Subject: handling robot for heavy castings

We are a machine works with our own foundry. We want to build and sell a floor-standing six-axis handling robot with a gripper, about 300 a year, in the middle price range. It replaces two men who lift castings on and off conveyors.

It must carry 120 kg, with the centre of gravity 200 mm in front of the tool flange, and reach 2,900 mm from its turning axis to the wrist centre. It must also work as near as 1.2 m, with the wrist 1 m above the floor. It should turn at least 300° on its foot. Each of the three main axes should do 75°/s empty and 35°/s with the full load, and repeat a position within 0.3 mm. The main drives should last 15,000 hours of loaded work at that slower pace.

The tool face is ISO 9409-1-125-6-M10. The first job is flanged tubes of 158 mm outside diameter and up to 25 kg. The gripper must hold two at once, so that the robot can swap a finished piece for a raw one. If power or air fails, neither the arm nor a piece may drop.

The halls are dusty and between 10 and 40 °C. There is 380 V three-phase with 11 kW to spare, and air at 6 bar. The robot gets a square of floor 1.4 m on a side and may be bolted down. Our crane lifts 2 tonnes, and everything, with whatever it stands on, must stay under that.

Two limits on our side: the volume doesn't pay for permanent metal moulds, and our lathes turn shafts no longer than 1,000 mm.

The designer's answer:

**What the stretched arm asks**

The worst pose is the arm stretched level. The payload then hangs 1,310 + 275 + 200 = 1,785 mm from axis 3 and gives 120 × 9.81 × 1.785 = 2,100 N m. With the arm's own parts I estimate 3,900 N m on axis 3 and 9,600 N m on axis 2. Starts come on top.

Lengths: axis 2 stands 445 forward of axis 1, the lower arm is 1,111, and from the elbow it is 320 up and 1,310 along to the wrist centre.

**Four choices that shape the arm**

| Question | Taken | Alternative | Why it loses |
|---|---|---|---|
| Where axis 3 is driven | at the elbow | motor at the shoulder, with a parallel linkage | It would take 110 kg off the elbow, or 1,200 N m off axis 2. But the 1.2 m point folds the forearm to 24° from the lower arm, where the rod keeps sin 24° = 41% of its lever. |
| What holds up axis 2 | gas-loaded hydraulic balancer | counterweight 0.6 m behind the axis | 5,900 / (9.81 × 0.6) = 1,000 kg, too much for the crane |
| Main reducers | hollow, motor to one side | solid, motor in line | The cables would have to loop round each joint. |
| Wrist motors | at the elbow, with three shafts in one another | in the wrist | Three motors of 9.5 kg moved 1.2 m outward add 335 N m to axis 3, and a 130 mm motor doesn't fit a wrist body 146 across. |

**Three main drives round one type of reducer**

Axes 1 to 3 share one hollow cycloidal reducer, 440 across, and one 4.4 kW servo motor with a brake. A spur pair of module 2.5 comes before the reducer. Its pinion has 17 teeth, the fewest without undercut. The gear has 95 teeth, or 105 on axis 2, for 193 : 1 and 214 : 1 in all.

The order of the stages matters for repeatability. The spur pair has about 0.24 mm of play at a radius of 119. Ahead of a 34.6 : 1 reducer that is 0.17 mm at full reach; behind it, it would be 5.9 mm.

At 3,000 rpm axis 2 turns at 84°/s. At 40°/s its motor runs at 1,425 rpm, still within its full-torque range.

**Sharing the shoulder's load**

The balancer pulls on an ear 265 mm behind axis 2. Bore 60 and rod 40 leave 1,571 mm². At 147 bar that is 23 kN, and about 5,900 N m with the arm stretched. By estimate, once the gas has settled to that pressure, drive 2 is left with 4,600 N m at most.

| Axis | Needed, N m | Available, N m |
|---|---|---|
| 1 | 6,750 in starts (estimate) | 7,840 in starts |
| 2 | 4,600 standing (estimate) | 4,000 rated; motor 28 × 213.8 × 0.8 = 4,790 |
| 3 | 3,900 standing | 4,000 rated |
| 4 | about 700 | 8 × 120 × 0.8 = 768 |
| 5 | 559 from the payload, about 700 in all | 784 |
| 6 | depends on the tool | 410, or 120 kg held 0.35 m off the axis |

The main reducers' own angular-contact bearings carry the links. Axis 1 sees a tilting moment of about 13,300 N m (estimate) against 20,580.

**Three shafts down one forearm**

The outer tube is 64 across and drives axis 4. Inside it run a tube of 43 for axis 5 and a bar of 19 for axis 6. The inner shaft would be 1,117 mm long, too long for the lathe, so its rear journal is a separate stub, pressed on and pinned. The rest is 995 mm long and the axis 5 tube 996, within the lathe's 1,000. Mitre gears turn the drives into the wrist. The axes are therefore coupled, and the controller must turn motors 5 and 6 along with axis 4, and motor 6 along with axis 5.

The forearm tube gets the workpiece's 158 mm, so the robots can handle their own forearm castings.

**Stopping an overrun**

On axes 1 to 3 a soft steel post with a polyurethane buffer meets a cast dog. A touch at jogging speed only squeezes the buffer. In a full-speed overrun the post bends and is renewed.

**Two claws that stay shut**

Each claw has two fixed fingers and two levers, worked by one 63 mm cylinder: 3,117 mm² × 0.6 N/mm² = 1,870 N. By estimate the pads press with 2,590 N in all and hold 520 N along the tube, against 245 N of weight. A non-return fitting at each cylinder keeps the claw shut if a hose fails.

**What the main pieces are made of**

At 300 a year wooden patterns and sand moulds pay. They ask for draft, cores that can be held, and a few millimetres of stock on machined faces. Iron goes mostly where mass costs drive 2 little, and aluminium mostly from the elbow outward, where a kilogram at the wrist centre costs up to 24 N m on axis 2.

| Pieces | Material | Process |
|---|---|---|
| Base, turntable, lower arm, motor mounts, wrist spigot | ductile iron | sand cast, machined |
| Elbow housing, forearm, wrist body, tilt housing | aluminium A356 | sand cast, machined |
| Wrist cover, bend adapter, cable sleeves | aluminium 6061-T6 | turned |
| Gear cover | aluminium 6061-T6 | milled from plate |
| Pinions and spur gears | 42CrMo4 | turned, hobbed, induction hardened |
| Long shafts, cartridges, tool flange | steel C45 | turned |
| Balancer pins | 42CrMo4 | turned, hardened, ground |
| Panels, brackets, gripper plates | steel S235 | laser-cut, or sawn from flat bar; some bent or welded |
| Fingers and levers | steel S355 | laser-cut |
| Floor plate | steel S235 | flame-cut |

Reducers, motors, balancer, bearings, mitre gears, valves and gripper cylinders are bought.

**Cables and hoses**

The harness, 27 across in axis 1, rises there through a 120 mm sleeve, loops over the turntable wall, and passes through axes 2 and 3 inside the lower arm. It is clamped untwisted at mid-travel. Four gripper hoses hang free beside the forearm.

**Building and servicing it**

Reducer 1 goes on the base, then the turntable and motor 1. The lower arm comes with reducers 2 and 3 already on it, then the elbow housing, motors 2 and 3 and the balancer. The forearm is built on the bench with its shafts and pushed in; wrist motors, wrist, harness and gripper follow. Motor 5's pinion has to pass the axis 6 gear, so it goes in 11 mm aside and slides into mesh. Axes 1 to 5 are each set with a gauge pin in reamed holes, and axis 6 with a bar whose two pins bridge the 20 mm step from the tilt housing down to the tool flange.

**Check against the brief**

- Payload 120 kg: to be tested. Axis 2 stands above its reducer's rated torque, with 4% left in the motor; axis 3 has 2.5% in hand. As the model is over its mass budget, these torques must be worked out again from its masses, starts included; if motor 2's margin goes, the arm must get lighter or the motor larger.
- Reach 2,900 mm: met. The lower arm stops 5° above level, so 445 + 1,111 cos 5° + 1,348.5 = 2,900.3. An arm of 1,110 would fall 0.7 mm short.
- Work at 1.2 m: met. With the lower arm 40° back and the forearm 35° down, the wrist centre is 987 mm out and 1,042 high.
- Turning 300°: met, 340°.
- Speed: to be tested. Empty, the slowest main axis reaches 84°/s at 3,000 rpm, but the motors give their full torque only up to 1,500. Loaded, 40°/s is planned, but motor 2 has only 4% of its torque left there. What the empty arm needs at 75°/s must be checked against the motors' torque curves.
- Repeatability 0.3 mm: to be tested.
- Life 15,000 h: to be tested. With an estimated mean of 2,850 N m, 6,000 × (15 / 6.7) × (3,136 / 2,850)^(10/3) gives 18,500 h at 40°/s. Loaded work at top speed would about halve it.
- Tool face: met in its threads, dowel hole, 80 mm recess and outside of 160. With an outside of 150, tools could centre only in the recess.
- Two tubes of 25 kg: missed. The estimated hold is twice the weight. That is enough at rest, but not in a hard stop: 520 N is used up at 520 / 25 = 21 m/s², gravity included. The pull on a tube in an emergency stop has to be worked out, and the pads faced for more friction, or the cylinders enlarged, until the claws hold twice that. The model that follows doesn't have this yet, and must have it before its release.
- Nothing drops: missed for the tubes, as a power failure at speed is a hard stop too and may pull one out of its claw. The rest is to be tested: every motor has a spring-applied brake, and air is trapped in the claws.
- Dust and heat: to be tested. Joints have lip seals; at 40 °C the balancer peaks at about 213 bar, below its relief valve's 250. What the settled gas leaves to drive 2 at 10 and at 40 °C must still be calculated, as its motor has only 190 N m to spare.
- Supply of 11 kW: to be tested. The motors add up to 17.1 kW, so they can't all run at full power together. The controller isn't in the model yet; it must limit what they draw in all to 11 kW, losses included, which may slow combined moves.
- Floor: met, 1,250 mm square. The plate's weight holds only 613 × 9.81 × 0.625 = 3,760 N m about its edge, so four M20 anchors are compulsory. Their pull in an emergency stop isn't worked out yet, and the buyer must tell us his floor's strength.
- Under 2 tonnes: met. The model comes to about 1,695 kg by rough densities, 180 kg over the mass budget of 1,515. The lifting points allow for 1,110 kg of robot, which with the plate makes 1,723 kg; the first robot must be weighed.
- Middle price: not costed. Quotes for castings and bought units must settle it before release.

Three more weak spots stay open. The free hoses can catch, and they keep axes 4 and 6 together within half a turn each way. They need a guide, and the buyer must say if half a turn is enough. Three pairs of pieces are reamed together and must stay together, so the buyer must be asked whether paired spares suit him. Just after a fast reach with the forearm folded under, drive 2 holds back about 5,400 N m (estimate) until the gas cools, more than the 4,790 that its motor gives steadily. The motor's heating in that time has to be calculated; if it's too much, the controller must slow such reaches.

design.py (build123d, millimetres) builds the pieces and their assembly, and ends with product, the parts list, where each made piece names the folder of its shop programs. Its other words: bodies: what moves as one, the first standing still; joins: how the copies of a body hold; joints: a tree, each at 0 in the pose drawn; stops: copies that meet at the end of a range; loops: pins that close a linkage; couples: gears, screws, belts and cables; order: each copy with the way it comes from, and how far; show: about six seconds of the product at work; stands: false if it is held, hung or bolted down; mounted: what a wall, door or bench holds; yearly: how many are made in a year; spec: the ratings, loads, sizes and flows of such a product; drives: what moves each axis; tools: tool points with their payload; harnesses: wires and cables with their ends, holds and runs, cut to length; tolerances: datums, sizes and fits that matter, by piece. Part 1 of 5:

FILE: design.py
"""Six-axis handling robot, 120 kg and 2,900 mm, with a double lever gripper, on its floor plate."""

import math
from collections import defaultdict, namedtuple
from functools import cache

from build123d import *


# ---------------------------------------------------------------- axes
SHOULDER_X, SHOULDER_Z = 445, 680
ARM_LENGTH = 1111
FOREARM_RISE, FOREARM_REACH = 320, 1310
FLANGE_REACH = 275
YAW, LEAN, PITCH, ROLL, BEND, SPIN = -26, 39.5, 9.5, 7, 33, -32
LEAN_STOPS, ELBOW_STOPS = (61, -86), (-126, 76)  # where the buffers touch; the controller's limits lie 1 degree inside

PLAY = 0.04  # comes off each pilot and sliding seat
CAST_PLAY = 0.15  # comes off the large pilots in castings
GRIP = 0.03  # goes onto each pressed pin
JOURNAL = 0.01  # goes onto each bearing journal, k5
FLOAT = 0.02  # goes onto the seat of each outer ring that slides, G6
EDGE = 0.5  # lead-in of turned edges
DRILLED = 15  # smaller bores are left as drilled
STOCK = 4  # on the machined faces of castings
DRAFT = 1

# ---------------------------------------------------------------- floor plate and base
PLATE_SIDE, PLATE_THICK = 1250, 50
ANCHOR_PCD, ANCHOR_HOLE = 1100, 22  # four M20 floor anchors keep the stretched, loaded arm from tipping its plate
BASE_TOP, BASE_TOP_R, BASE_FOOT_R, BASE_WALL, BASE_BLEND = 273, 223, 250, 20, 8
STUD_X, STUD_Y, LUG_R, LUG_TOP = 190, 230, 40, 78
BOX_FACE, BOX_WIDE, BOX_TOP = -310, 246, 248
WINDOW_WIDE, WINDOW_HIGH, WINDOW_Z = 202, 140, 155
CLAMP_BAR, CLAMP_BAR_X, CLAMP_BAR_TOP, CLAMP_BAR_SCREWS = (30, 320), -128, 67, 296  # goes in after the carrier screws
EARTH_AT, INNER_LUG = (-50, 188, 96), (30, 20)
PANEL_THICK, SOCKET_FLANGE = 4, 6
BASE_PANEL = (236, 176)
SEAL_WIDE, SEAL_THICK, SEAL_REBATE, WINDOW_CORNER = 10, 8, 6, 10  # the panel squeezes the foam by a quarter
DRAIN_D, DRAIN_DEEP = 12, 4
RATING_PLATE, RATING_PLATE_AT = (40, 56), (-276, 160)
SOCKET_SPOTS, AIR_INLET_SPOT = [(76, -15), (-4, -15)], (-72, 53)
PANEL_EARTH_SPOT, LATCH_WIDE = (36, -52), 57  # a finger passes between the two sockets' latches
SOCKET_CUT, SOCKET_SCREWS = (35, 82), (32, 103)  # heavy-duty connector, size 16 B
BOARD_SIZE, BOARD_SCREWS, BOARD_SPOT, BOARD_LIFT = (64, 100), (56, 92), (-65, -15), 10
BOARD_THICK, CELL_X, CELL_PEGS = 1.6, -20, (6, 23.25)

# ---------------------------------------------------------------- end stops of axes 1 to 3: a post with a buffer on one link meets cast dogs on the other
# The buffer takes a touch at jogging speed. In an overrun the soft steel post bends in its socket, and is then renewed.
# At full speed, stretched, loaded and unbraked, axes 1 to 3 run 10, 7.5 and 6 degrees past the touch.
POST_D, ELBOW_POST_D, POST_TIP, POST_HIGH, POST_NECK, POST_DEEP, POST_BOSS = 45, 40, 36, 80, 26, 70, 90
POST_GRIP = 0.05  # ground within 0.008 either way for a fine-bored H7 socket, so never less than 0.017 tight
BUFFER_BORE, BUFFER_D, BUFFER_LONG = 35, 50, 20  # the sleeve is stretched 3% onto the post
BASE_POST_R, BASE_POST_Z, KEEL_WIDE = 268, 260, 34
BASE_BOSS = [(-35, -55, 45), (80, -55), (80, 55), (-35, 55, 45)]  # round the post's socket
SHOULDER_POST, ELBOW_POST, DOG_WIDE, DOG_FLARE, DOG_BEYOND = (245, 205), (245, 40), 40, 30, 14  # radius and angle of each post

# ---------------------------------------------------------------- mastering: each axis is set by a gauge pin through a reamed hole in each of its two links
GAUGE_PIN, WRIST_GAUGE_PIN = 8, 6
GAUGE_YAW, GAUGE_LEAN, GAUGE_ELBOW, ROLL_GAUGE_R, BEND_GAUGE_R, SPIN_GAUGE_ANGLE = -40, 38, 20, 119, 66, 210  # axes 4 to 6 are set at 0

# ---------------------------------------------------------------- reducers
# z runs from the output carrier's face into the unit: the case starts at nose, and its flange lies from top to seat.
Reducer = namedtuple("Reducer", "flange body carrier nose top seat length case_pcd case_count case_screw input_d")
MAIN_REDUCER, MAIN_HOLLOW = Reducer(440, 380, 344, 12, 52, 77, 101, 406, 16, 12, 156), 138  # catalogue size RV-320C, on axes 1 to 3
ROLL_REDUCER = Reducer(222, 186, 160, 6, 17, 35, 70, 204, 16, 8, 76)
BEND_REDUCER = Reducer(189, 160, 140, 5, 20, 44, 74, 174, 16, 8, 30)  # catalogue size RV-80N
SPIN_REDUCER = Reducer(170, 142, 124, 5, 18, 42, 58, 156, 16, 6, 24)
INPUT_COLLAR, INPUT_COLLAR_AT = 8, (40, 48)
CARRIER_BOLTS = {MAIN_REDUCER: (306, 16)}  # circle and thread
CARRIER_CLAMPED, CARRIER_POSTS, CRANK_ANGLES = 84, (60, 180, 300), (0, 120, 240)
CARRIER_ANGLES = [post + step for post in CARRIER_POSTS for step in (-36, -12, 12, 36)]
RING_PINS, CRANK_TEETH, HUB_TEETH = 60, 45, 78  # of the RV-320C
CRANK_SPAN, CRANK_WHEEL, CRANK_CAMS, CAM_WIDE, HUB_END = (5, 86), (11, 23), (41, 57), 15, 40  # along it
MAIN_RATIO = RING_PINS * CRANK_TEETH / HUB_TEETH  # one less than the catalogue's 35.61, as the motors ride on the carriers
ROLL_RATIO, BEND_RATIO, SPIN_RATIO = 60, 81, 40

# ---------------------------------------------------------------- input stage of axes 1 to 3, in the reducer's z
MAIN_MODULE, PINION_TEETH, CENTRE_TEETH, SHOULDER_TEETH = 2.5, 17, 95, 105
BACKLASH = 0.12
GEAR_FROM, GEAR_TO, GEAR_BORE, GEAR_PCD = -39, -14, 154, 172
GEAR_ROOM, CENTRE_BEARING_AT = -43, -62
RIM_AT, WALL_AT, BOSS_AT, BOSS_R, BOSS_BLEND = 20, -72, -90, 112, 10
SLEEVE_D, SLEEVE_BORE, SLEEVE_FLANGE, SLEEVE_FLANGE_THICK, SLEEVE_PCD, SLEEVE_RECESS, SLEEVE_PILOT = 130, 120, 170, 6, 154, 12, 30
TRUNK_D, ARM_BUNDLE_D, CONDUIT_D, HOSES_D = 27, 23, 39, 15  # the clamps' sizes: of the harness in axis 1, in the arm and in its conduit, and of the gripper's hoses
BOOT_LIP, BOOT_HIGH = TRUNK_D + 1, 30
PINION_BEARING_AT, PINION_SEAT = -77, (-84, -60)  # the pinion's own bearing takes most of the teeth's force off the motor's shaft
PINION_SHOULDER, PINION_NECK = (53.5, 2), 36  # the hob runs out in the neck between the bearing's shoulder and the teeth
PEDESTAL = 70
MOUNT_HIGH, MOUNT_SIDE, MOUNT_FLANGE, MOUNT_NECK, MOUNT_PILOT, MOUNT_PCD = 72, 182, 20, 128, 80, 98
MOUNT_RING = 114
MOTOR_TWIST, SHOULDER_MOTOR_ANGLE = 12, -38
GREASE_R = 145

# ---------------------------------------------------------------- motors: z runs from the flange face to the rear
Motor = namedtuple("Motor", "side pilot pcd screw flange body cap length shaft reach key end_screw plug_at plug")
MAIN_MOTOR = Motor(174, 114.3, 200, 12, 18, 286, 96, 331, 35, 79, 10, 12, 194, 40)
WRIST_MOTOR = Motor(130, 110, 145, 8, 12, 185, 78, 228, 22, 55, 6, 6, 120, 23)
ENCODER_PLUG, SOCKET_HIGH = 17, 18

# ---------------------------------------------------------------- turntable: outlines are (x, z or y, corner radius)
CARRIER_Z, DRUM_R, DRUM_TOP, TUB_FLOOR, TUB_HALF, TUB_WALL, TUB_EDGE = 350, 215, 442, 422, 160, 22, 8
HORN, HORN_WALL = (-372, 643), 36
HORN_SIDE = [(-337, 380, 8), (-337, 482, 40), (-452, 695, 48), (-326, 695, 42)]
TUB_NOSE = [(158, 754, 20), (205, 754, 0), (205, 380, 0)]
TUB_NEAR_SIDE = [*HORN_SIDE, (-298, 560, 80), (-240, 522, 60), (-152, 522, 70), *TUB_NOSE]
TUB_FAR_SIDE = [*HORN_SIDE, (-300, 580, 90), (-74, 580, 70), *TUB_NOSE]  # it carries the balancer's pull from the horn to the cheek
TUB_RELIEF = [(106, 760, 0), (128, 650, 24), (170, 649, 0), (170, 760, 0)]  # y and z: the far wall stays under the lower arm when it leans back and overruns its buffer
TUB_PLAN = [(-460, -160, 0), (140, -160, 110), (198, -25, 40), (198, 40, 40), (120, 160, 90), (-460, 160, 0)]
TUB_ROOM = [(-315, -138, 20), (126, -138, 90), (175, -22, 20), (175, 34, 20), (108, 138, 70), (-315, 138, 20)]
HORN_ROOM = [(-300, 455, 0), (-412, 668, 24), (-345, 668, 20), (-335, 610, 10), (-260, 610, 0), (-260, 455, 0)]
CHEEK_R, CHEEK_Y, CHEEK_TAIL_TOP, CHEEK_TAIL_FOOT, CHEEK_LUG_HALF = 232, 28, (170, 763), (202, 328), 38
CHEEK_WALL, CHEEK_RIM, CHEEK_BOX_TO, ROOT_BLEND = 24, 19, 430, 8
CHEEK_ROOM_TAIL = [(204, 758), (204, 490), (236, 444), (236, 366)]
CORE_WINDOW, CORE_WINDOW_D = (260, 400), 44  # at the box's lowest corner, which it also drains
NOSE_RIBS, NOSE_RIB_FROM, NOSE_RIB_THICK = (570, 690), 112, 18
TUB_DRAIN = (-200, TUB_FLOOR + DRAIN_D / 2 + 0.5)  # through the far wall
DRUM_LUG = [(-30, -211, 0), (-222, -196, 14), (-240, -140, 0), (-30, -140, 0)]

# ---------------------------------------------------------------- balancer
BALANCER_Y, EYE_WIDE, EYE_D = 226, 40, 76
PIN_D, PIN_SHANK, PIN_SEAT, PIN_COLLAR, PIN_COLLAR_THICK, END_WASHER = 40, 50, 30, 64, 6, 5
CRANK_R, EAR_THICK, GLAND_LONG, PISTON_LONG = 265, 60, 35, 25  # the piston bottoms 8 degrees past the forward buffer
BARREL_D, BARREL_FROM, BARREL_TO, BARREL_BORE, ROD_D, ROD_LENGTH = 92, 55, 470, 60, 40, 480
BALL_D, BALL_AT, BALL_RISE = 146, 272, 146

# ---------------------------------------------------------------- lower arm
ELBOW_Y = 115
LOWER_HUB_FAR, UPPER_HUB_FAR, ARM_WALL, SEAT_DEEP, HUB_BLEND = 308, 400, 13, 36, 40
BEAM_HALF, BEAM_ROOT, BEAM_TIP, BEAM_CORNER, ARM_PARTING = 141, (108, 294), (214, 394), 16, 250
HUB_D, UPPER_HUB_D, HUB_OPENING = 430, 360, 336  # the hubs are open on the far side, and daylight passes through the axes
UPPER_BELL_TO = 280  # behind the gear box the upper hub flares to the seat of reducer 3
BEAM_DISHES = [((-164, 491), 80, (150, 78), (305, 54)), ((-160, 370), 60, (186, 14), (272, 14))]  # centre, radius, and each end's y and corner: room for accumulator and valve in an overrun
BEAM_CLAMP_AT = 845  # leaves the harness enough free length to twist with axis 3
HATCH, HATCH_COVER, HATCH_SCREWS, BUSH_LONG = (90, 110), (130, 150), (108, 128), 15  # a hand hole, whose cover carries that clamp

# ---------------------------------------------------------------- elbow housing
DISC_R, CASE_HALF, MOTOR_FACE, FOREARM_FACE = 225, 135, 220, 355
CASE_SIDE = [(221, 461, 8), (315, 461, 12), (315, 320, 0), (338, 320, 0), (338, -82, 8), (118, -202, 0), (98, -162, 0), (221, -101, 6)]
GUSSET = [(150, -140, 0), (228, -102, 0), (228, 310, 0), (190, 226, 70), (30, 220, 0), (30, 150, 0)]  # ties the gear box to the whole front of the disc: 18 MPa and 0.8 mrad under 3,900 N m
GUSSET_ROOM, POST_PAD = [(30, 196, 0), (30, 202, 0), (221, 209, 16), (221, 60, 16), (198, -30, 0), (194, 50, 0), (162, 118, 0), (105, 170, 0)], 34  # it is a box, cored from the disc
GEAR_CASE = (244, 299, 192, 440)  # x and z of the wrist gears' room
RECESS_FLOOR, RECESS_WIDE, RECESS_FROM, RECESS_TO = 322, 212, -48, 260
USER_PANEL, USER_PANEL_AT, USER_SCREWS = (92, 216), (274, 60), (76, 200)
USER_SOCKET_SPOTS, USER_CUT, USER_SOCKET_SCREWS = [(0, 60), (0, -60)], (35, 48), (32, 70)  # heavy-duty connector, size 6 B
AIR_OUTLET_SPOT, VALVE_SOCKET_SPOT = (-14, 0), (16, 0)
CABLE_HOLE_D, CABLE_HOLE_Y, CABLE_HOLE_Z, JUNCTION_FROM = 50, -35, 20, 238
ZERO_PIN_AT, ZERO_PIN_DEEP = (318, 118), 19  # the buffer stops axis 3 eight degrees before this pointer meets the arm

# ---------------------------------------------------------------- wrist drives, along the forearm from axis 3
WRIST_MODULE, WRIST_CENTRES, TOOTH_WIDE = 2, 96, 16
WRIST_TEETH = {"spin": (32, 64), "bend": (38, 58), "roll": (32, 64)}  # pinion and gear
BEND_JOG, BEND_PINION_WAY = 11, 94  # motor 5 goes in so far outward, for its pinion to pass the spin gear, and is then slid into mesh
GEAR_AT = {"spin": 252, "bend": 280, "roll": 306}
MOTOR_ANGLE = {"spin": -45, "bend": 45, "roll": 135}  # from straight up toward the near side
ROLL_SHAFT_D, ROLL_SHAFT_BORE, ROLL_SHAFT_FROM, ROLL_SHAFT_TO = 60, 46, 299, 1025
BEND_SHAFT_D, BEND_GEAR_BORE, BEND_SHAFT_BORE, BEND_SHAFT_FROM, BEND_SHAFT_TO = 40, 35, 23, 270, 1266
ROD_SHAFT_D, SPIN_SHAFT_FROM, SPIN_SHAFT_TO = 17, 232, 1349
# The bend and spin shafts are located at the wrist, beside their mitre gears; their rear bearings slide 1 mm each way, and 35 K of warmth moves them 0.3.
SPIN_SHAFT_BAR, SPIN_TAIL_BEARING_AT, SPIN_HEAD_BEARING_AT, SPACER_THICK = 19, 236, 1256, 2
# The spin shaft's mitre gear lies between a 6903 in the bend shaft and a 6001 in the wrist body's front wall, 29 and 55 from the mesh. Of the 620 N at rated torque
# they take 410 and 210: the 6903, with the thrust too, lasts 18,000 h at 750 rpm, and at peak torque the shaft tilts 2 minutes of arc in it.
SPIN_SEAT_TO, SPIN_NECK_D, SPIN_TIP_BEARING_AT, TIP_BOSS_D, END_CAP_THICK = 1294, 16, 1340, 44, 7
STUB_D, STUB_TO, STUB_BORE, STUB_DEEP, STUB_PIN = 21, 384, 15, 30, 5  # the spin shaft is too long for the lathe, so its rear journal is a stub that is pressed on and pinned
RETAINER_PCD, NOSE_RETAINER_PCD, RETAINER_THICK = 98, 75, 1.6  # three large washers keep the locating bearing of the roll shaft in its seat, and three that of the bend shaft
ROLL_SEAL_D, ROLL_SEAL_WIDE, BULKHEAD = 80, 10, (942, 960)  # a wall with a lip seal keeps the grease of reducer 4 out of the tube
Mitre = namedtuple("Mitre", "module teeth face bore hub back key_at")
LARGE_MITRE, SMALL_MITRE = Mitre(3, 36, 18, 40, 56, 80, 68), Mitre(2.5, 20, 10, 17, 36, 42, 34)

# ---------------------------------------------------------------- forearm
TUBE_D, TUBE_WALL, ROOT_D, ROOT_THICK, ROOT_PILOT, ROOT_PCD = 158, 13, 270, 16, 170, 240
ROOT_BACK_D, ROOT_BACK_STOCK = 214, 2  # the flange is faced under the washers
BELL_D, BELL_FROM, BELL_TO, COLLAR_D, COLLAR_FROM = 248, 995, 1045, 206, 965
PAD_TOP, VALVE_PADS, VALVE_AT, VALVE_PLATE, PAD_SCREWS, SPARE_PAD_AT = 95, (470, 655), 550, (220, 136, 6), 36, 691

# ---------------------------------------------------------------- wrist, from its centre
ROLL_FACE, NECK_FACE, NECK_FLANGE, NECK_THICK, NECK_PILOT, NECK_PCD = -244, -222, 212, 18, 126, 188
NECK_CLAMPED = NECK_THICK - 1
SPIGOT_D, NECK_ROOT_R, NECK_R, SIDE_FACE = 224, 78, 73, 70
COVER_FACE, COVER_D, COVER_THICK, COVER_PCD, RING_BORE, RING_END = -191, 248, 14, 232, 215, -110
RING_SEAL_WIDE, RING_SHOULDER = 15, 5
# An adapter carries reducer 5 on the wrist body, and its input gear in two bearings; its outside is the dust seal's track
ADAPTER_D, ADAPTER_SEAT, ADAPTER_PILOT, ADAPTER_PILOT_LONG, ADAPTER_LEAD, ADAPTER_WAYS_PCD = 190, 98, 158, 6, (1.5, 6), 104
INPUT_GEAR_FROM, INPUT_SHOULDER = 56, 46
FORK_FROM, FORK_TO, FORK_R, FORK_LENGTH, GEAR_COVER_HIGH, GEAR_COVER_ROOM, GEAR_COVER_BEVEL = 78, 101, 74, 132, 38, 33, 1.5
SPIN_FACE, SNOUT_R = 250, 100
SIDE_TEETH, IDLER_TEETH = 25, 47
IDLER_X = WRIST_MODULE * (SIDE_TEETH + IDLER_TEETH) / 2
CARTRIDGE_NOSE, CARTRIDGE_D, CARTRIDGE_PCD, CROSS_FROM, CROSS_TO = 58, 90, 74, 20, 131
WEB_PLAN = [(30, -176, 0), (138, -176, 22), (150, -122, 30), (180, -92, 0), (180, -40, 0), (146, -40, 0), (112, -111, 0), (30, -111, 0)]
WEB_SIDE = [(20, -100, 0), (138, -100, 30), (186, -62, 0), (186, 62, 0), (138, 100, 30), (20, 100, 0)]
WEB_EDGE = 6
TOOL_D, TOOL_PCD, TOOL_RECESS = 160, 125, 80  # ISO 9409-1-125-6-M10

# ---------------------------------------------------------------- gripper: a claw's x runs toward the frame's apex, its z along the fingers
FRAME_HALF, FRAME_WIDE, FRAME_THICK, CLAW_WIDE = 118, 148, 15, 140
SLOPE_LENGTH = FRAME_HALF * math.sqrt(2)
WALL_THICK, WALL_HIGH, REAR_WALL_X, FRONT_WALL_X = 12, 101, 1, 96
PALM_THICK, PALM_FROM, FINGER_Y, FINGER_THICK, PIVOT_D = 15, -10, 51, 12, 8
PIVOT, TAIL, STROKE = (184, WALL_HIGH + PALM_THICK / 2), (160, 48), 25
JAW_CENTRE, JAW_R, PAD_ANGLES, JAW_OPEN = (122, 203), TUBE_D / 2, (-20, 25), 18  # the claws carry forearm castings
PAD_SIZE, PAD_FACE, PAD_GROOVE = (30, 24, 12), 6, FINGER_THICK + 0.4
CYLINDER_SIDE, CYLINDER_LONG, CYLINDER_BORE, CYLINDER_ROD, CYLINDER_SCREWS = 75.5, 49 + STROKE, 63, 16, 56.5  # ISO 21287
CROSSHEAD = (45, 88, 22)

# ---------------------------------------------------------------- standard parts
PIPE_PORT, PORT_DRILL, PORT_TAPPED, PLUG_LONG = 9.73, 8.8, 11, 8  # G1/8 and R1/8
WASHER_THICK, SERRATED_THICK, RING_LUG = 2, 0.7, 0.8
PITCHES = {3: 0.5, 4: 0.7, 5: 0.8, 6: 1, 8: 1.25, PIPE_PORT: 0.907, 10: 1.5, 12: 1.75, 16: 2, 24: 3}
CLEAR = {3: 3.4, 4: 4.5, 5: 5.5, 6: 6.6, 8: 9, 10: 11, 12: 13.5, 16: 17.5, 24: 25}
HEADS = {3: (5.5, 2.5), 4: (7, 3), 5: (8.5, 4), 6: (10, 5), 8: (13, 6), 10: (16, 8), 12: (18, 10), 16: (24, 14)}  # ISO 4762: head, key
BEARINGS = {"6001": (12, 28, 8), "6003": (17, 35, 10), "6803": (17, 26, 5), "6903": (17, 30, 7), "6808": (40, 52, 7), "6908": (40, 62, 12), "6910": (50, 72, 12), "6912": (60, 85, 13),
            "6818": (90, 115, 13), "61830": (150, 190, 20)}
TIGHT_BEARINGS = ("6912", "6818")  # N7 in warm aluminium, so they have C3 clearance
SEATS = {name: outside + (-FLOAT if name in TIGHT_BEARINGS else FLOAT) for name, (_, outside, _) in BEARINGS.items()}
# DIN 6885 by width: length, depth in the shaft, depth in the hub, height. 18 is the low form; the bend gear takes a 6, as a 10 would break into its tube.
KEYS = {5: (14, 3, 2.3, 5), 6: (16, 3.5, 2.8, 6), 10: (45, 5, 3.3, 8), 12: (22, 5, 3.3, 8), 18: (28, 4.8, 2.3, 7)}
CIRCLIPS = {17: (16.2, 1, 21), 35: (33, 1.5, 41), 50: (47, 2, 56), 60: (57, 2, 68)}  # DIN 471 by shaft: groove, thickness, outside
BORE_RING = (31.4, 1.2, 27)  # spiral retaining ring for a bore of 30: groove, thickness, inside


# ================================================================ places and features
X, Y, Z = Vector(1, 0, 0), Vector(0, 1, 0), Vector(0, 0, 1)
FLIP = Rot(180, 0, 0)
UP, DOWN = (Align.CENTER, Align.CENTER, Align.MIN), (Align.CENTER, Align.CENTER, Align.MAX)

# A machined feature lies at a place whose z points out of the metal.
Holes = namedtuple("Holes", "name places d depth kind head sink", defaults=("through", 0, 0))  # through, tap, tap through, tap port, ream, ream blind, ream through
Bore = namedtuple("Bore", "name place d depth cored lead", defaults=(0, 0))
Facing = namedtuple("Facing", "name place d cored stock spigot", defaults=(0, STOCK, 0))
Flat = namedtuple("Flat", "name place long wide stock", defaults=(STOCK,))
Pocket = namedtuple("Pocket", "name place long wide depth")  # round-ended
Groove = namedtuple("Groove", "name place d wide depth")  # in a face; d is its outside
BackFace = namedtuple("BackFace", "name place d depth wide")  # a disc cutter's bite behind a flange; x points away from the work
Turned = namedtuple("Turned", "start outside inside grooves recesses", defaults=((), (), ()))  # steps (diameter, to z); grooves outside and recesses inside (diameter, from z, width)
Teeth = namedtuple("Teeth", "module count start end")
Keyway = namedtuple("Keyway", "wide bore start end")


def frame(origin, z, x):
    return Location(Plane(origin, x_dir=x, z_dir=z))


def up(z):
    return Pos(0, 0, z)


def down(z):
    return Pos(0, 0, z) * FLIP


def polar(r, angle, centre=(0, 0)):
    return centre[0] + r * math.cos(math.radians(angle)), centre[1] + r * math.sin(math.radians(angle))


def spots(place, points):
    return [place * Pos(*p) for p in points]


def circle(place, pcd, count, start=0):
    return spots(place, [polar(pcd / 2, start + 360 * k / count) for k in range(count)])


def corners(place, long, wide):
    return spots(place, [(x * long / 2, y * wide / 2) for x, y in ((-1, -1), (1, -1), (1, 1), (-1, 1))])


def tap_drill_depth(holes):
    return holes.depth + 3 * PITCHES[holes.d]


def tapped_depth(holes):
    return PORT_TAPPED if holes.kind == "tap port" else holes.depth


def ports(places, deep, name="grease ports"):
    return Holes(name, places, PIPE_PORT, deep, "tap port")


def radial(place, r, angles):
    """Places on a cylinder about the z of a place, which look outward."""
    return [place * Rot(0, 0, a) * frame((r, 0, 0), X, Z) for a in angles]


def named(features, *names):
    return [f for f in features if f.name in names]


def tapped(features):
    """The threads among a piece's features."""
    return [thread(False, h.d, p.position, (p * up(-tapped_depth(h))).position) for h in features if isinstance(h, Holes) and "tap" in h.kind for p in h.places]


def thread(male, d, start, end, pitch=None):
    return {"male": male, "d": d, "pitch": pitch or PITCHES[d], "from": list(start), "to": list(end)}


def outline(points, plane=Plane.XY):
    """A polygon of (u, v) or (u, v, corner radius)."""
    with BuildSketch(mode=Mode.PRIVATE) as sketch:
        flat = [p[:2] for p in points]
        area = sum(a[0] * b[1] - a[1] * b[0] for a, b in zip(flat, flat[1:] + flat[:1]))
        Polygon(*(flat if area > 0 else flat[::-1]), align=None)
        for u, v, radius in (p for p in points if len(p) > 2 and p[2]):
            fillet(sketch.vertices().sort_by_distance((u, v, 0))[0], radius)
    return plane * sketch.sketch


def spin(points, place=Location(), mode=Mode.ADD):
    """Revolves an outline of (r, z) about the z of a place."""
    revolve(place * outline(points, Plane.XZ), Axis(place), mode=mode)


def barrel(d, start, end, places=(Location(),), mode=Mode.ADD):
    with Locations(*[p * up(min(start, end)) for p in places]):
        Cylinder(d / 2, abs(end - start), align=UP, mode=mode)


def machine(features):
    """Cuts the features into the piece that is being built."""
    for f in features:
        if isinstance(f, Facing):
            inner = f.spigot / 2
            spin([(inner, 0), (f.d / 2, 0), (f.d / 2, f.stock + 1), (inner, f.stock + 1)], f.place, Mode.SUBTRACT)
        elif isinstance(f, Flat):
            with Locations(f.place):
                Box(f.long, f.wide, f.stock + 1, align=UP, mode=Mode.SUBTRACT)
        elif isinstance(f, Bore):
            r = f.d / 2
            mouth = [(r, -f.lead), (r + f.lead, 0)] if f.lead else [(r, 0)]
            spin([(0, 0), (0, -f.depth), (r, -f.depth), *mouth], f.place, Mode.SUBTRACT)
        elif isinstance(f, Groove):
            r = f.d / 2
            spin([(r - f.wide, 0), (r - f.wide, -f.depth), (r, -f.depth), (r, 0)], f.place, Mode.SUBTRACT)
        elif isinstance(f, Pocket):
            with BuildSketch(mode=Mode.PRIVATE) as slot:
                SlotOverall(f.long, f.wide)
            extrude(f.place * slot.sketch, -f.depth, mode=Mode.SUBTRACT)
        elif isinstance(f, BackFace):
            barrel(f.d, -f.depth, -f.depth - f.wide, [f.place], Mode.SUBTRACT)
        elif f.kind == "tap port":
            barrel(f.d, 0, -PORT_TAPPED, f.places, Mode.SUBTRACT)
            barrel(PORT_DRILL, 0, -f.depth, f.places, Mode.SUBTRACT)
        else:
            barrel(f.d, 0, -f.depth, f.places, Mode.SUBTRACT)
            if f.kind == "tap":
                barrel(f.d - PITCHES[f.d], 0, -tap_drill_depth(f), f.places, Mode.SUBTRACT)
            if f.kind == "ream":
                barrel(f.d - 0.2, 0, -f.depth - 1, f.places, Mode.SUBTRACT)
            if f.kind == "ream blind":
                with Locations(*[p * up(-f.depth) for p in f.places]):
                    Cone(0, f.d / 2, 0.3 * f.d, align=DOWN, mode=Mode.SUBTRACT)
            if f.sink:
                barrel(f.head, 0, -f.sink, f.places, Mode.SUBTRACT)
            elif f.head:
                with Locations(*f.places):
                    Cone(0, f.head / 2, f.head / 2, align=DOWN, mode=Mode.SUBTRACT)


def contour(start, steps, inside=False):
    """(r, z) along turned steps, with a lead-in on each edge that stands out."""
    points, way = [], -1 if inside else 1
    for k, (d, end) in enumerate(steps):
        r, chamfered = d / 2, d >= DRILLED or not inside
        first = chamfered and (k == 0 or way * (d - steps[k - 1][0]) > 2 * EDGE)
        last = chamfered and (k == len(steps) - 1 or way * (d - steps[k + 1][0]) > 2 * EDGE)
        points += [(r - way * EDGE, start), (r, start + EDGE)] if first else [(r, start)]
        points += [(r, end - EDGE), (r - way * EDGE, end)] if last else [(r, end)]
        start = end
    return points


def turn(shape):
    inside = shape.inside or [(0, shape.outside[-1][1])]
    spin(contour(shape.start, shape.outside) + contour(shape.start, inside, True)[::-1])
    for d, start, wide in shape.grooves:
        spin([(d / 2, start), (d, start), (d, start + wide), (d / 2, start + wide)], mode=Mode.SUBTRACT)
    for d, start, wide in shape.recesses:
        barrel(d, start, start + wide, mode=Mode.SUBTRACT)


def tip_d(teeth):
    return teeth.module * (teeth.count + 2)


def half_tooth(module, count, r):
    """Half the angle that an involute tooth of 20 degrees takes up at radius r."""
    pitch, pressure = module * count / 2, math.radians(20)
    there = math.acos(min(1, pitch * math.cos(pressure) / r))
    return math.degrees((math.pi * module / 2 - BACKLASH) / (2 * pitch) + math.tan(pressure) - pressure - math.tan(there) + there)


def hob(teeth):
    """Cuts the gaps of a spur gear; a tooth points along x."""
    m, n = teeth.module, teeth.count
    root, tip = m * (n / 2 - 1.25), m * (n / 2 + 1) + 0.2
    base = max(root, m * n / 2 * math.cos(math.radians(20)))
    radii = [base + (tip - base) * k / 4 for k in range(5)]
    left = [polar(r, half_tooth(m, n, r)) for r in [root, *radii]]
    right = [polar(r, 360 / n - half_tooth(m, n, r)) for r in [root, *radii]]
    with BuildSketch(mode=Mode.PRIVATE) as gap:
        with BuildLine():
            for flank in (left, right):
                Spline(*flank[1:])
                if base > root:
                    Line(flank[0], flank[1])
            Line(left[0], right[0])
            Polyline(left[-1], polar(tip + m, 180 / n), right[-1])
        make_face()
    extrude([up(teeth.start) * Rot(0, 0, 360 * k / n) * gap.face() for k in range(n)], teeth.end - teeth.start, dir=Z, mode=Mode.SUBTRACT)


def keyway_top(keyway):
    return keyway.bore / 2 + KEYS[keyway.wide][2]


def broach(keyway):
    with Locations(up(keyway.start)):
        Box(keyway_top(keyway), keyway.wide, keyway.end - keyway.start, align=(Align.MIN, Align.CENTER, Align.MIN), mode=Mode.SUBTRACT)


def key_seat(d, z, wide):
    return Pocket("key seat", frame((d / 2, 0, z), X, Z), KEYS[wide][0], wide - GRIP, KEYS[wide][1])


def clip_groove(d, face):
    """The groove of a circlip that bears on a face ahead of it."""
    groove, thick, _ = CIRCLIPS[d]
    return groove, face - thick - 0.15, thick + 0.15


def fitted_key(d, z, wide, long):
    """The key that a bought shaft comes with, DIN 6885, h9 wide."""
    with BuildSketch(mode=Mode.PRIVATE) as key:
        SlotOverall(long, wide - PLAY / 2)
    extrude(frame((0, 0, z), X, Z) * key.sketch, d / 2 + KEYS[wide][2] - 0.3)


def tangent(point, centre, r, side):
    """Where a line from the point touches a circle."""
    dx, dy = point[0] - centre[0], point[1] - centre[1]
    return polar(r, math.degrees(math.atan2(dy, dx) + side * math.acos(r / math.hypot(dx, dy))), centre)


def teardrop(centre, r, tail):
    """A disc drawn out toward -x to the points of its tail, from top to bottom."""
    top, foot = tangent(tail[0], centre, r, -1), tangent(tail[-1], centre, r, 1)
    with BuildSketch(mode=Mode.PRIVATE) as sketch:
        with BuildLine():
            Polyline(top, *tail, foot)
            ThreePointArc(foot, polar(r, 0, centre), top)
        make_face()
    return sketch.sketch


def end_edges(part, axis):
    return [edge for face in part.faces().filter_by(axis) for edge in face.edges()]


def side(y):
    """The plane of (x, z) outlines at y; its normal is -y."""
    return Plane.XZ.offset(-y)


def along_y(x=0, z=0):
    return frame((x, 0, z), Y, X)


ALONG_X = frame((0, 0, 0), X, Z)

# A turned piece: its steps, and what is cut into it afterwards.
Round = namedtuple("Round", "shape features teeth keyway", defaults=((), None, None))


def round_piece(piece):
    with BuildPart() as part:
        turn(piece.shape)
        machine(piece.features)
        if piece.keyway:
            broach(piece.keyway)
        if piece.teeth:
            hob(piece.teeth)
    return part.part


# ================================================================ the links' frames
TURNTABLE = Rot(0, 0, YAW)
ARM = TURNTABLE * Pos(SHOULDER_X, 0, SHOULDER_Z) * Rot(0, -LEAN, 0)
ELBOW = ARM * up(ARM_LENGTH) * Rot(0, LEAN - PITCH, 0)
FOREARM_AXIS = up(FOREARM_RISE) * ALONG_X
FOREARM = ELBOW * FOREARM_AXIS
WRIST = ELBOW * Pos(FOREARM_REACH, 0, FOREARM_RISE) * Rot(ROLL, 0, 0)
TILT = WRIST * Rot(0, BEND, 0)
TOOL = TILT * Pos(FLANGE_REACH, 0, 0) * Rot(SPIN, 0, 0) * Rot(0, 90, 0)

# A main joint: the carrier's seat in the housing that bears the motor (x toward the pinion), and the case's seat in the other link.
Joint = namedtuple("Joint", "reducer teeth seat case lift twist grease")
AXIS_1 = Joint(MAIN_REDUCER, CENTRE_TEETH, frame((0, 0, CARRIER_Z), -Z, -X), down(CARRIER_Z), PEDESTAL, 90, (128, -128))
AXIS_2 = Joint(MAIN_REDUCER, SHOULDER_TEETH, along_y(SHOULDER_X, SHOULDER_Z) * up(CHEEK_Y) * Rot(0, 0, -SHOULDER_MOTOR_ANGLE),
               along_y() * up(CHEEK_Y), 0, 90 - SHOULDER_MOTOR_ANGLE - MOTOR_TWIST, (SHOULDER_MOTOR_ANGLE - 90, SHOULDER_MOTOR_ANGLE + 150))
AXIS_3 = Joint(MAIN_REDUCER, CENTRE_TEETH, frame((0, ELBOW_Y, 0), Y, -X), along_y(0, ARM_LENGTH) * up(ELBOW_Y), 0, 180 - MOTOR_TWIST, (90, -90))

# A harness bracket: its screw holes from the leg's outer face, and its two lengths.
Bracket = namedtuple("Bracket", "holes foot leg")
ARM_BRACKET, SLEEVE_BRACKET, BRACKET_WIDE, BRACKET_THICK = Bracket((124, 140), 150, 80), Bracket((58, 78), 88, 36), 40, 6
HOSE_BRACKET, HOSE_BRACKET_AT = Bracket((26, 42), 50, 52), (-71, -77)  # it leads the hoses off the valve plate's rear corner, away from the forearm's flange
SLEEVE_BRACKET_PLACE = frame((4, -22, BOSS_AT), -Z, -Y)


def bracket_screws(bracket, place):
    return spots(place, [(x, 0) for x in bracket.holes])


def pinion_axis(joint):
    return joint.seat * Pos(MAIN_MODULE * (joint.teeth + PINION_TEETH) / 2, 0)


def mount_place(joint):
    return pinion_axis(joint) * down(BOSS_AT - joint.lift) * Rot(0, 0, joint.twist)


def carrier_bolts(reducer, place):
    return spots(place, [polar(CARRIER_BOLTS[reducer][0] / 2, a) for a in CARRIER_ANGLES])


def case_bolts(reducer, place):
    return circle(place, reducer.case_pcd, reducer.case_count, 180 / reducer.case_count)


def gear_room_r(reducer):
    pcd, screw = CARRIER_BOLTS[reducer]
    return pcd / 2 - screw


def grease_ports(joint):
    return [joint.seat * Pos(*polar(GREASE_R, a)) * down(WALL_AT) for a in joint.grease]


def carrier_seat(joint):
    """What is machined in a housing for a main reducer's carrier, centre bearing, sleeve, motor mount and pinion bearing."""
    at, reducer, mount = joint.seat, joint.reducer, mount_place(joint)
    screw, bearing = CARRIER_BOLTS[reducer][1], SEATS["61830"]
    return [
        Bore("carrier pilot", at * up(8), reducer.carrier, 8, 2 * gear_room_r(reducer), 1),
        Bore("centre bearing seat", at * up(GEAR_ROOM), bearing, GEAR_ROOM - CENTRE_BEARING_AT, SLEEVE_D - 2 * STOCK, 1),
        Bore("bearing relief", at * up(CENTRE_BEARING_AT), bearing - 14, 3, SLEEVE_D - 2 * STOCK),
        Bore("sleeve bore", at * up(CENTRE_BEARING_AT - 3), SLEEVE_D, CENTRE_BEARING_AT - BOSS_AT + 2, SLEEVE_D - 2 * STOCK, 1),
        Holes("carrier screws", carrier_bolts(reducer, at), screw, 31, "tap"),
        Facing("centre boss", at * down(BOSS_AT), 2 * (SLEEVE_D / 2 + 6 if joint.lift else BOSS_R + 4), SLEEVE_D - 2 * STOCK),
        Facing("mount pad", mount, MOUNT_NECK + 12, 68),
        Bore("mount pilot", mount, MOUNT_PILOT, 6, 68, EDGE),
        Bore("pinion bearing seat", pinion_axis(joint) * down(PINION_SEAT[0]), SEATS["6910"], PINION_SEAT[1] - PINION_SEAT[0], BEARINGS["6910"][1] - 2 * STOCK, 1),
        Holes("mount screws", circle(mount, MOUNT_PCD, 4, 45), 8, 18, "tap"),
        ports(grease_ports(joint), 18),
    ]


def case_seat(reducer, place, deep, thread_deep):
    """What is machined for a reducer's case; place is the reducer's own."""
    face = place * down(reducer.seat)
    return [Facing("reducer face", face, reducer.flange + 20, reducer.body - 2 * STOCK),
            Bore("reducer pilot", face, reducer.body, deep, reducer.body - 2 * STOCK, 1),
            Holes("case screws", case_bolts(reducer, face), reducer.case_screw, thread_deep, "tap")]


def add_bosses(joint):
    """The raised ring round the cable sleeve and the pad under the motor mount."""
    top, pad = BOSS_AT - STOCK, MOUNT_NECK / 2 + 2
    spin([(0, WALL_AT + 1), (BOSS_R + BOSS_BLEND + 6, WALL_AT + 1), (BOSS_R + 1, WALL_AT - 1, BOSS_BLEND), (BOSS_R, top, 8), (0, top)], joint.seat * Rot(0, 0, 180))
    spin([(0, WALL_AT + 4), (pad + 2, WALL_AT + 4), (pad, top - joint.lift, 3), (0, top - joint.lift)], pinion_axis(joint))


def gear_room(joint):
    """The cored room of the centre gear, its bearing, the sleeve and the pinion, with a channel to each grease port."""
    r, pilot = gear_room_r(joint.reducer), joint.reducer.carrier / 2 - STOCK
    bearing, hole = BEARINGS["61830"][1] / 2 - STOCK, SLEEVE_D / 2 - STOCK
    with BuildPart(mode=Mode.PRIVATE) as room:
        spin([(0, 12), (pilot, 12), (pilot, STOCK), (r + 1, STOCK), (r, GEAR_ROOM, 6), (bearing, GEAR_ROOM), (bearing, CENTRE_BEARING_AT + STOCK),
              (hole, CENTRE_BEARING_AT + STOCK), (hole, BOSS_AT - 30), (0, BOSS_AT - 30)], joint.seat)
        seat, pad, (mouth, end) = BEARINGS["6910"][1] / 2, BOSS_AT - joint.lift, PINION_SEAT
        pedestal = [(seat + 3, mouth), (seat + 3, pad + 6), (seat - STOCK, pad)] * (joint.lift > 0)
        spin([(0, -10), (seat + 1, -10, 6), (seat + 1, end - 1), (seat - STOCK, end - 1), *[(seat - STOCK, mouth)] * (joint.lift > 0), *pedestal, (seat - STOCK, pad - 30), (0, pad - 30)], pinion_axis(joint))
        for angle in joint.grease:
            channel = [(104, -10, 6), (GREASE_R + 10, -10, 6), (GREASE_R + 10, 10, 6), (104, 10, 6)]
            extrude(joint.seat * Rot(0, 0, angle) * up(WALL_AT + 17) * outline(channel), GEAR_ROOM - WALL_AT - 15)
    return room.part


def post_seat(place, d=POST_D, cored=True):
    return [Facing("stop post pad", place, d + 7), Bore("stop post socket", place, d, POST_DEEP, (d - 2 * STOCK) * cored, 1)]


def add_post_pad(place, d=POST_D, mode=Mode.ADD):
    spin([(0, -4), (d / 2 + 3, -4), (d / 2 + 2, STOCK), (0, STOCK)], place, mode)


def add_socket_core(place, d=POST_D):
    barrel(d - 2 * STOCK, -POST_DEEP - 2, 30, [place])


def balancer_seat(place, thick):
    return [Facing("balancer boss", place, PIN_COLLAR + 26), Bore("balancer pin seat", place, PIN_SHANK, PIN_SEAT + 2, 0, 1),
            Holes("balancer screw", [place * up(-PIN_SEAT - 2)], 16, thick - PIN_SEAT - 2, "tap through")]


def cast(body, rooms, features):
    with BuildPart() as part:
        add(body)
        add(rooms, mode=Mode.SUBTRACT)
        machine(features)
    return part.part


# ================================================================ floor plate and base
def studs(z):
    return corners(up(z), 2 * STUD_X, 2 * STUD_Y)


FLOOR_FEATURES = [Holes("studs", studs(PLATE_THICK), 24, PLATE_THICK, "tap through"), Holes("floor anchors", circle(up(PLATE_THICK), ANCHOR_PCD, 4), ANCHOR_HOLE, PLATE_THICK)]


def make_floor_plate():
    with BuildPart() as part:
        with BuildSketch():
            RectangleRounded(PLATE_SIDE, PLATE_SIDE, 10)
        extrude(amount=PLATE_THICK)
        machine(FLOOR_FEATURES)
    return part.part


BASE_PANEL_PLACE = frame((BOX_FACE, 0, WINDOW_Z), -X, -Y)
BASE_PANEL_SCREWS = (BASE_PANEL[0] - 18, BASE_PANEL[1] - 18)
CLAMP_BAR_PLACE, BAR_CLAMP = Pos(CLAMP_BAR_X, 0, CLAMP_BAR_TOP - BRACKET_THICK), frame((0, -28, BRACKET_THICK), Z, Y)
BAR_SPOTS = [(0, -CLAMP_BAR_SCREWS / 2), (0, CLAMP_BAR_SCREWS / 2)]
BAR_SEATS = spots(CLAMP_BAR_PLACE * down(BRACKET_THICK), BAR_SPOTS)
CLAMP_BAR_FEATURES = [Holes("clamp screw", [BAR_CLAMP], 6, BRACKET_THICK, "tap through")]
EARTH_POINT, BASE_POST = Pos(*EARTH_AT) * FLIP, Pos(-BASE_POST_R, 0, BASE_POST_Z)
RATING_PLATE_PLACE = Pos(0, -BOX_WIDE / 2 - 2, PLATE_THICK - STOCK) * Rot(90 - DRAFT, 0, 0) * Pos(*RATING_PLATE_AT)
BASE_FEATURES = [
    Facing("sole", down(PLATE_THICK), 2 * (math.hypot(STUD_X, STUD_Y) + LUG_R + 4), 2 * (BASE_FOOT_R - BASE_WALL - 4)),
    *case_seat(MAIN_REDUCER, AXIS_1.case, SEAT_DEEP + 2, 24),
    *[Bore("stud spot face", p, 50, 3) for p in studs(LUG_TOP + 3)],
    Holes("stud holes", [p * FLIP for p in studs(PLATE_THICK)], CLEAR[24], LUG_TOP + 3 - PLATE_THICK),
    *[Facing("bar seat", p, 48) for p in BAR_SEATS],
    Facing("earth seat", EARTH_POINT, 44),  # masked, and left bare
    Holes("bar and earth screws", [*BAR_SEATS, EARTH_POINT], 6, INNER_LUG[1], "tap through"),
    *post_seat(BASE_POST, cored=False),
    Pocket("drain", Pos(0, BASE_FOOT_R - BASE_WALL / 2) * down(PLATE_THICK) * Rot(0, 0, 90), 3 * BASE_WALL, DRAIN_D + 2, DRAIN_DEEP),
    Flat("panel face", BASE_PANEL_PLACE, BOX_WIDE + 16, 230, 5),
    Holes("panel screws", corners(BASE_PANEL_PLACE, *BASE_PANEL_SCREWS), 6, 12, "tap"),
]

@cache
def base_body():
    sole, top = PLATE_THICK - STOCK, BASE_TOP + STOCK
    with BuildPart() as part:
        spin([(0, sole), (BASE_FOOT_R, sole), (BASE_TOP_R, top), (0, top)])
        box = [(BOX_FACE - 5, -BOX_WIDE / 2 - 2, 8), (-150, -BOX_WIDE / 2 - 2, 0), (-150, BOX_WIDE / 2 + 2, 0), (BOX_FACE - 5, BOX_WIDE / 2 + 2, 8)]
        extrude(outline(box, Plane.XY.offset(sole)), BOX_TOP - sole, taper=DRAFT)
        fillet(part.edges(Select.NEW), BASE_BLEND)
        lug = teardrop((math.hypot(STUD_X, STUD_Y), 0), LUG_R, [(215, 66), (215, -66)])
        for stud in studs(sole):
            extrude(up(sole) * Rot(0, 0, math.degrees(math.atan2(stud.position.Y, stud.position.X))) * lug, LUG_TOP + 3 - sole, taper=2)
            fillet(part.edges(Select.NEW), BASE_BLEND)
        extrude(BASE_POST * up(-16) * outline(BASE_BOSS), 16, taper=5)
        add_post_pad(BASE_POST)
    return part.part


@cache
def base_rooms():
    bore, ledge = MAIN_REDUCER.body / 2 - STOCK, BASE_TOP - SEAT_DEEP
    with BuildPart() as part:
        spin([(0, 10), (BASE_FOOT_R - BASE_WALL + 4, 10), (BASE_TOP_R - BASE_WALL + 4, ledge, 8), (bore, ledge), (bore, BASE_TOP + 30), (0, BASE_TOP + 30)])
        with BuildSketch(Plane(BASE_PANEL_PLACE * up(30))):
            RectangleRounded(WINDOW_WIDE, WINDOW_HIGH, WINDOW_CORNER)
        extrude(amount=-170)
        with BuildSketch(Plane(BASE_PANEL_PLACE * up(30))):
            RectangleRounded(WINDOW_WIDE + 2 * SEAL_WIDE, WINDOW_HIGH + 2 * SEAL_WIDE, WINDOW_CORNER + SEAL_WIDE)
        extrude(amount=-30 - SEAL_REBATE)
        with BuildPart(mode=Mode.SUBTRACT):  # it ties the post's socket to the wall
            extrude(BASE_POST * outline(BASE_BOSS), -POST_DEEP - 8)
            barrel(2 * (BASE_TOP_R - BASE_WALL + 5), 0, BASE_TOP, mode=Mode.SUBTRACT)
        for x, y, z in (p.position for p in (*BAR_SEATS, EARTH_POINT)):  # lugs on the wall, clear of the carrier screws' way
            with BuildSketch(Plane((x, y - math.copysign(14, y), z + (INNER_LUG[1] - STOCK) / 2), X, Y * y)):
                RectangleRounded(INNER_LUG[0], INNER_LUG[1] + STOCK, 3)
            extrude(amount=90, mode=Mode.SUBTRACT)
    return part.part


def make_base():
    return cast(base_body(), base_rooms(), BASE_FEATURES)


def make_clamp_bar():
    with BuildPart() as part:
        with BuildSketch():
            RectangleRounded(*CLAMP_BAR, 4)
            with Locations(*BAR_SPOTS):
                Circle(CLEAR[6] / 2, mode=Mode.SUBTRACT)
        extrude(amount=BRACKET_THICK)
        machine(CLAMP_BAR_FEATURES)
    return part.part


def stop_post(d, *features):
    """It is pressed to the floor of its socket, and a groove lets the air out; a bent one is sawn off, tapped and drawn."""
    vent = Pocket("air groove", frame((d / 2, 0, -POST_DEEP / 2), X, Z), POST_DEEP + 6, 5, 0.6)
    return Round(Turned(-POST_DEEP, [(d + POST_GRIP, POST_HIGH - POST_NECK), (POST_TIP, POST_HIGH)]), [vent, *features])


STOP_POST, ELBOW_STOP_POST = stop_post(POST_D, Holes("gauge hole", [up(POST_HIGH)], GAUGE_PIN, 12, "ream blind")), stop_post(ELBOW_POST_D)


def make_stop_post():
    return round_piece(STOP_POST)


def make_elbow_stop_post():
    return round_piece(ELBOW_STOP_POST)


PANEL_EARTH = Holes("earth screw", [Pos(*PANEL_EARTH_SPOT) * FLIP], 6, PANEL_THICK, "tap through")  # its seat is masked
BASE_SOCKET_HOLES = Holes("socket screws", [p for s in spots(up(PANEL_THICK), SOCKET_SPOTS) for p in corners(s, *SOCKET_SCREWS)], 4, PANEL_THICK, "tap through")
STANDOFF_HOLES = Holes("standoffs", corners(Pos(*BOARD_SPOT, PANEL_THICK), *BOARD_SCREWS), 4.2, PANEL_THICK)
USER_SOCKET_HOLES = Holes("socket screws", [p for s in spots(up(PANEL_THICK), USER_SOCKET_SPOTS) for p in corners(s, *USER_SOCKET_SCREWS)], 4, PANEL_THICK, "tap through")


def panel(size, screws, sockets, cut, rounds, features):
    with BuildPart() as part:
        with BuildSketch():
            RectangleRounded(*size, 4)
            with GridLocations(*screws, 2, 2):
                Circle(CLEAR[6] / 2, mode=Mode.SUBTRACT)
            with Locations(*sockets):
                RectangleRounded(*cut, 2, mode=Mode.SUBTRACT)
            for spot, d in rounds:
                with Locations(spot):
                    Circle(d / 2, mode=Mode.SUBTRACT)
        extrude(amount=PANEL_THICK)
        machine(features)
    return part.part


def make_base_panel():
    return panel(BASE_PANEL, BASE_PANEL_SCREWS, SOCKET_SPOTS, SOCKET_CUT, [(AIR_INLET_SPOT, 20.5)], [BASE_SOCKET_HOLES, STANDOFF_HOLES, PANEL_EARTH])


def make_user_panel():
    return panel(USER_PANEL, USER_SCREWS, USER_SOCKET_SPOTS, USER_CUT, [(AIR_OUTLET_SPOT, 20.5), (VALVE_SOCKET_SPOT, 16.5)], [USER_SOCKET_HOLES])


def make_encoder_board():
    with BuildPart() as part:
        with BuildSketch():
            Rectangle(*BOARD_SIZE)
            with GridLocations(*BOARD_SCREWS, 2, 2):
                Circle(1.6, mode=Mode.SUBTRACT)
            with Locations(*[(CELL_X + way * CELL_PEGS[0], way * CELL_PEGS[1]) for way in (1, -1)]):
                Circle(1.3, mode=Mode.SUBTRACT)
        extrude(amount=BOARD_THICK)
    return part.part


# ================================================================ stops of axes 2 and 3
def post_place(axis, post, y):
    return axis * Rot(0, 0, -post[1]) * Pos(post[0], 0, y)


# A dog on a hub of the lower arm: the hub's height, the angle of its flank, the side on which its metal lies, its width, and the radii of its root and tip.
Dog = namedtuple("Dog", "z flank way wide root tip")


def dog(joint, z, post, turned, way, wide):
    relief = (ARM_PARTING - joint.case.position.Y - RIM_AT - POST_HIGH) * math.tan(math.radians(DRAFT))
    flank = post[1] - turned + way * math.degrees(math.asin((BUFFER_D / 2 - relief) / post[0]))
    return Dog(z, flank, way, wide, HUB_D / 2 - ARM_WALL + 1, post[0] + DOG_BEYOND)


def on_dog(at, r, across):
    return polar(across, at.flank + 90 * at.way, polar(r, at.flank, (0, at.z)))


BACK_DOG, FORWARD_DOG = dog(AXIS_2, 0, SHOULDER_POST, LEAN_STOPS[0], -1, 60), dog(AXIS_2, 0, SHOULDER_POST, LEAN_STOPS[1], 1, DOG_WIDE)
RAISED_DOG, FOLDED_DOG = dog(AXIS_3, ARM_LENGTH, ELBOW_POST, ELBOW_STOPS[0], 1, DOG_WIDE), dog(AXIS_3, ARM_LENGTH, ELBOW_POST, ELBOW_STOPS[1], -1, 50)
SHOULDER_GAUGE, ELBOW_GAUGE = (on_dog(at, at.tip - 13, DOG_WIDE / 2) for at in (FORWARD_DOG, FOLDED_DOG))


# ================================================================ turntable
# With the arm stretched and loaded the root of the cheek bears 100 MPa at axis 1's rated torque and 160 at its peak; the seat turns 0.12 mrad for each 1,000 N m.
PIN_FACE_Y = BALANCER_Y - (EYE_WIDE + 1) / 2 - PIN_COLLAR_THICK
HORN_FACE = along_y(*HORN) * up(PIN_FACE_Y)
CHEEK_POST = post_place(along_y(SHOULDER_X, SHOULDER_Z), SHOULDER_POST, CHEEK_Y + RIM_AT)
TUB_BRACKET_PLACE = frame((-42, TUB_WALL - TUB_HALF, 598), Y, X)
GAUGE_LUG = Pos(*polar(BASE_POST_R, 180 - GAUGE_YAW), CARRIER_Z)
TUB_CLAMP = frame((4, -TUB_HALF, 474), -Y, X) * Rot(0, 0, 58)
DRUM_PORT = Rot(0, 0, -100) * frame((DRUM_R, 0, 346), X, Z)
TURNTABLE_FEATURES = [
    Facing("skirt", AXIS_1.seat * up(RIM_AT), 2 * DRUM_R + 10, 390),
    *carrier_seat(AXIS_1),
    *carrier_seat(AXIS_2),
    *balancer_seat(HORN_FACE, PIN_FACE_Y - TUB_HALF + HORN_WALL),
    *post_seat(CHEEK_POST),
    Holes("gauge hole of axis 1", [GAUGE_LUG * FLIP], GAUGE_PIN, 60, "ream through"),
    Holes("gauge hole of axis 2", [Pos(SHOULDER_X, 0, SHOULDER_Z) * Rot(0, -GAUGE_LEAN, 0) * along_y(*SHOULDER_GAUGE) * down(-CHEEK_LUG_HALF)], GAUGE_PIN, 2 * CHEEK_LUG_HALF, "ream through"),
    Holes("clamp screw", [TUB_CLAMP], 6, 12, "tap"),
    Holes("bracket screws", bracket_screws(SLEEVE_BRACKET, AXIS_2.seat * SLEEVE_BRACKET_PLACE) + bracket_screws(SLEEVE_BRACKET, TUB_BRACKET_PLACE), 6, 12, "tap"),
    # The folded robot hangs on three M16 swivel hoist rings of 1.5 t: in the horn (about 540 kg), in the cheek (380) and in the lower arm's forward dog (190).
    Holes("horn lifting thread", [Pos(HORN[0], 0, HORN_SIDE[2][1])], 16, 32, "tap through"),
    Holes("cheek lifting thread", [Pos(SHOULDER_X, 0, SHOULDER_Z + CHEEK_R)], 16, 28, "tap"),
    ports([DRUM_PORT], 16, "inspection plug"),
    Holes("drain", [along_y(*TUB_DRAIN) * up(TUB_HALF)], DRAIN_D, TUB_WALL + 8),
]


@cache
def turntable_body():
    skirt, near, far = CARRIER_Z - RIM_AT - STOCK, CHEEK_Y + WALL_AT, CHEEK_Y + RIM_AT
    with BuildPart() as cheek:
        shape = side(0) * teardrop((SHOULDER_X, SHOULDER_Z), CHEEK_R, [CHEEK_TAIL_TOP, (CHEEK_TAIL_TOP[0], CHEEK_TAIL_FOOT[1]), CHEEK_TAIL_FOOT])
        extrude(shape, -near, taper=DRAFT)
        extrude(-shape.face(), far, taper=DRAFT)
        root = split(cheek.part, Plane((DRUM_R + 14, 0, skirt), z_dir=(1, 0, 0.05)), Keep.BOTTOM, Mode.PRIVATE)
        fillet(cheek.faces().sort_by(Axis.Y)[0].edges().filter_by_position(Axis.X, DRUM_R, 2 * SHOULDER_X), 5)
    with BuildPart() as lug:
        extrude(outline(DRUM_LUG, Plane.XY.offset(372)), 38)
        fillet(lug.faces().sort_by(Axis.Z)[-1].edges(), 5)
    with BuildPart() as part:
        extrude(outline(TUB_NEAR_SIDE, side(0)), TUB_HALF + 5, taper=DRAFT)
        extrude(-outline(TUB_FAR_SIDE, side(0)).face(), TUB_HALF + 5, taper=DRAFT)
        extrude(outline(TUB_RELIEF, Plane.YZ), DRUM_R, mode=Mode.SUBTRACT)
        extrude(outline(TUB_PLAN), 800, mode=Mode.INTERSECT)
        fillet(part.edges(Select.NEW).filter_by_position(Axis.Z, TUB_FLOOR, 800), TUB_EDGE)
        spin([(0, skirt), (DRUM_R, skirt), (DRUM_R, DRUM_TOP - 28, 30), (DRUM_R + 3, DRUM_TOP - 16, 12), (DRUM_R + 3, DRUM_TOP, 8), (0, DRUM_TOP + 8)])
        fillet(part.edges(Select.NEW).filter_by_position(Axis.Z, DRUM_TOP - 1, 800), ROOT_BLEND - 1)
        add(root)
        fillet(part.edges(Select.NEW).filter_by(Axis.Z).sort_by(SortBy.LENGTH)[-2:], ROOT_BLEND)
        add(cheek.part)
        mark = [(SHOULDER_X + 205, 612, 0), (SHOULDER_X + 246, 604, 4), (SHOULDER_X + 240, 570, 20), (SHOULDER_X + 170, 528, 0)]  # zero lug of axis 2
        extrude(outline(mark, side(0)), CHEEK_LUG_HALF, both=True, taper=DRAFT)
        add(lug.part)
        with Locations(GAUGE_LUG):
            Box(30, 36, 24, align=UP)
        add_bosses(AXIS_2)
        spin([(0, -48), (42, -48), (40, STOCK, 3), (0, STOCK)], HORN_FACE)
        add_post_pad(CHEEK_POST)
        foot, tip = BASE_POST_Z + POST_HIGH - BUFFER_LONG - 1, BASE_POST_R + 28
        keel = [(DRUM_R - 8, skirt + 6, 0), (DRUM_R + 8, skirt + 6, 4), (DRUM_R + 14, foot, 6), (tip, foot, 6), (tip + 40, foot + 72, 0), (DRUM_R - 8, foot + 72, 0)]
        extrude(outline(keel, side(0)), KEEL_WIDE / 2, both=True, taper=DRAFT)  # the dog of axis 1
    return part.part
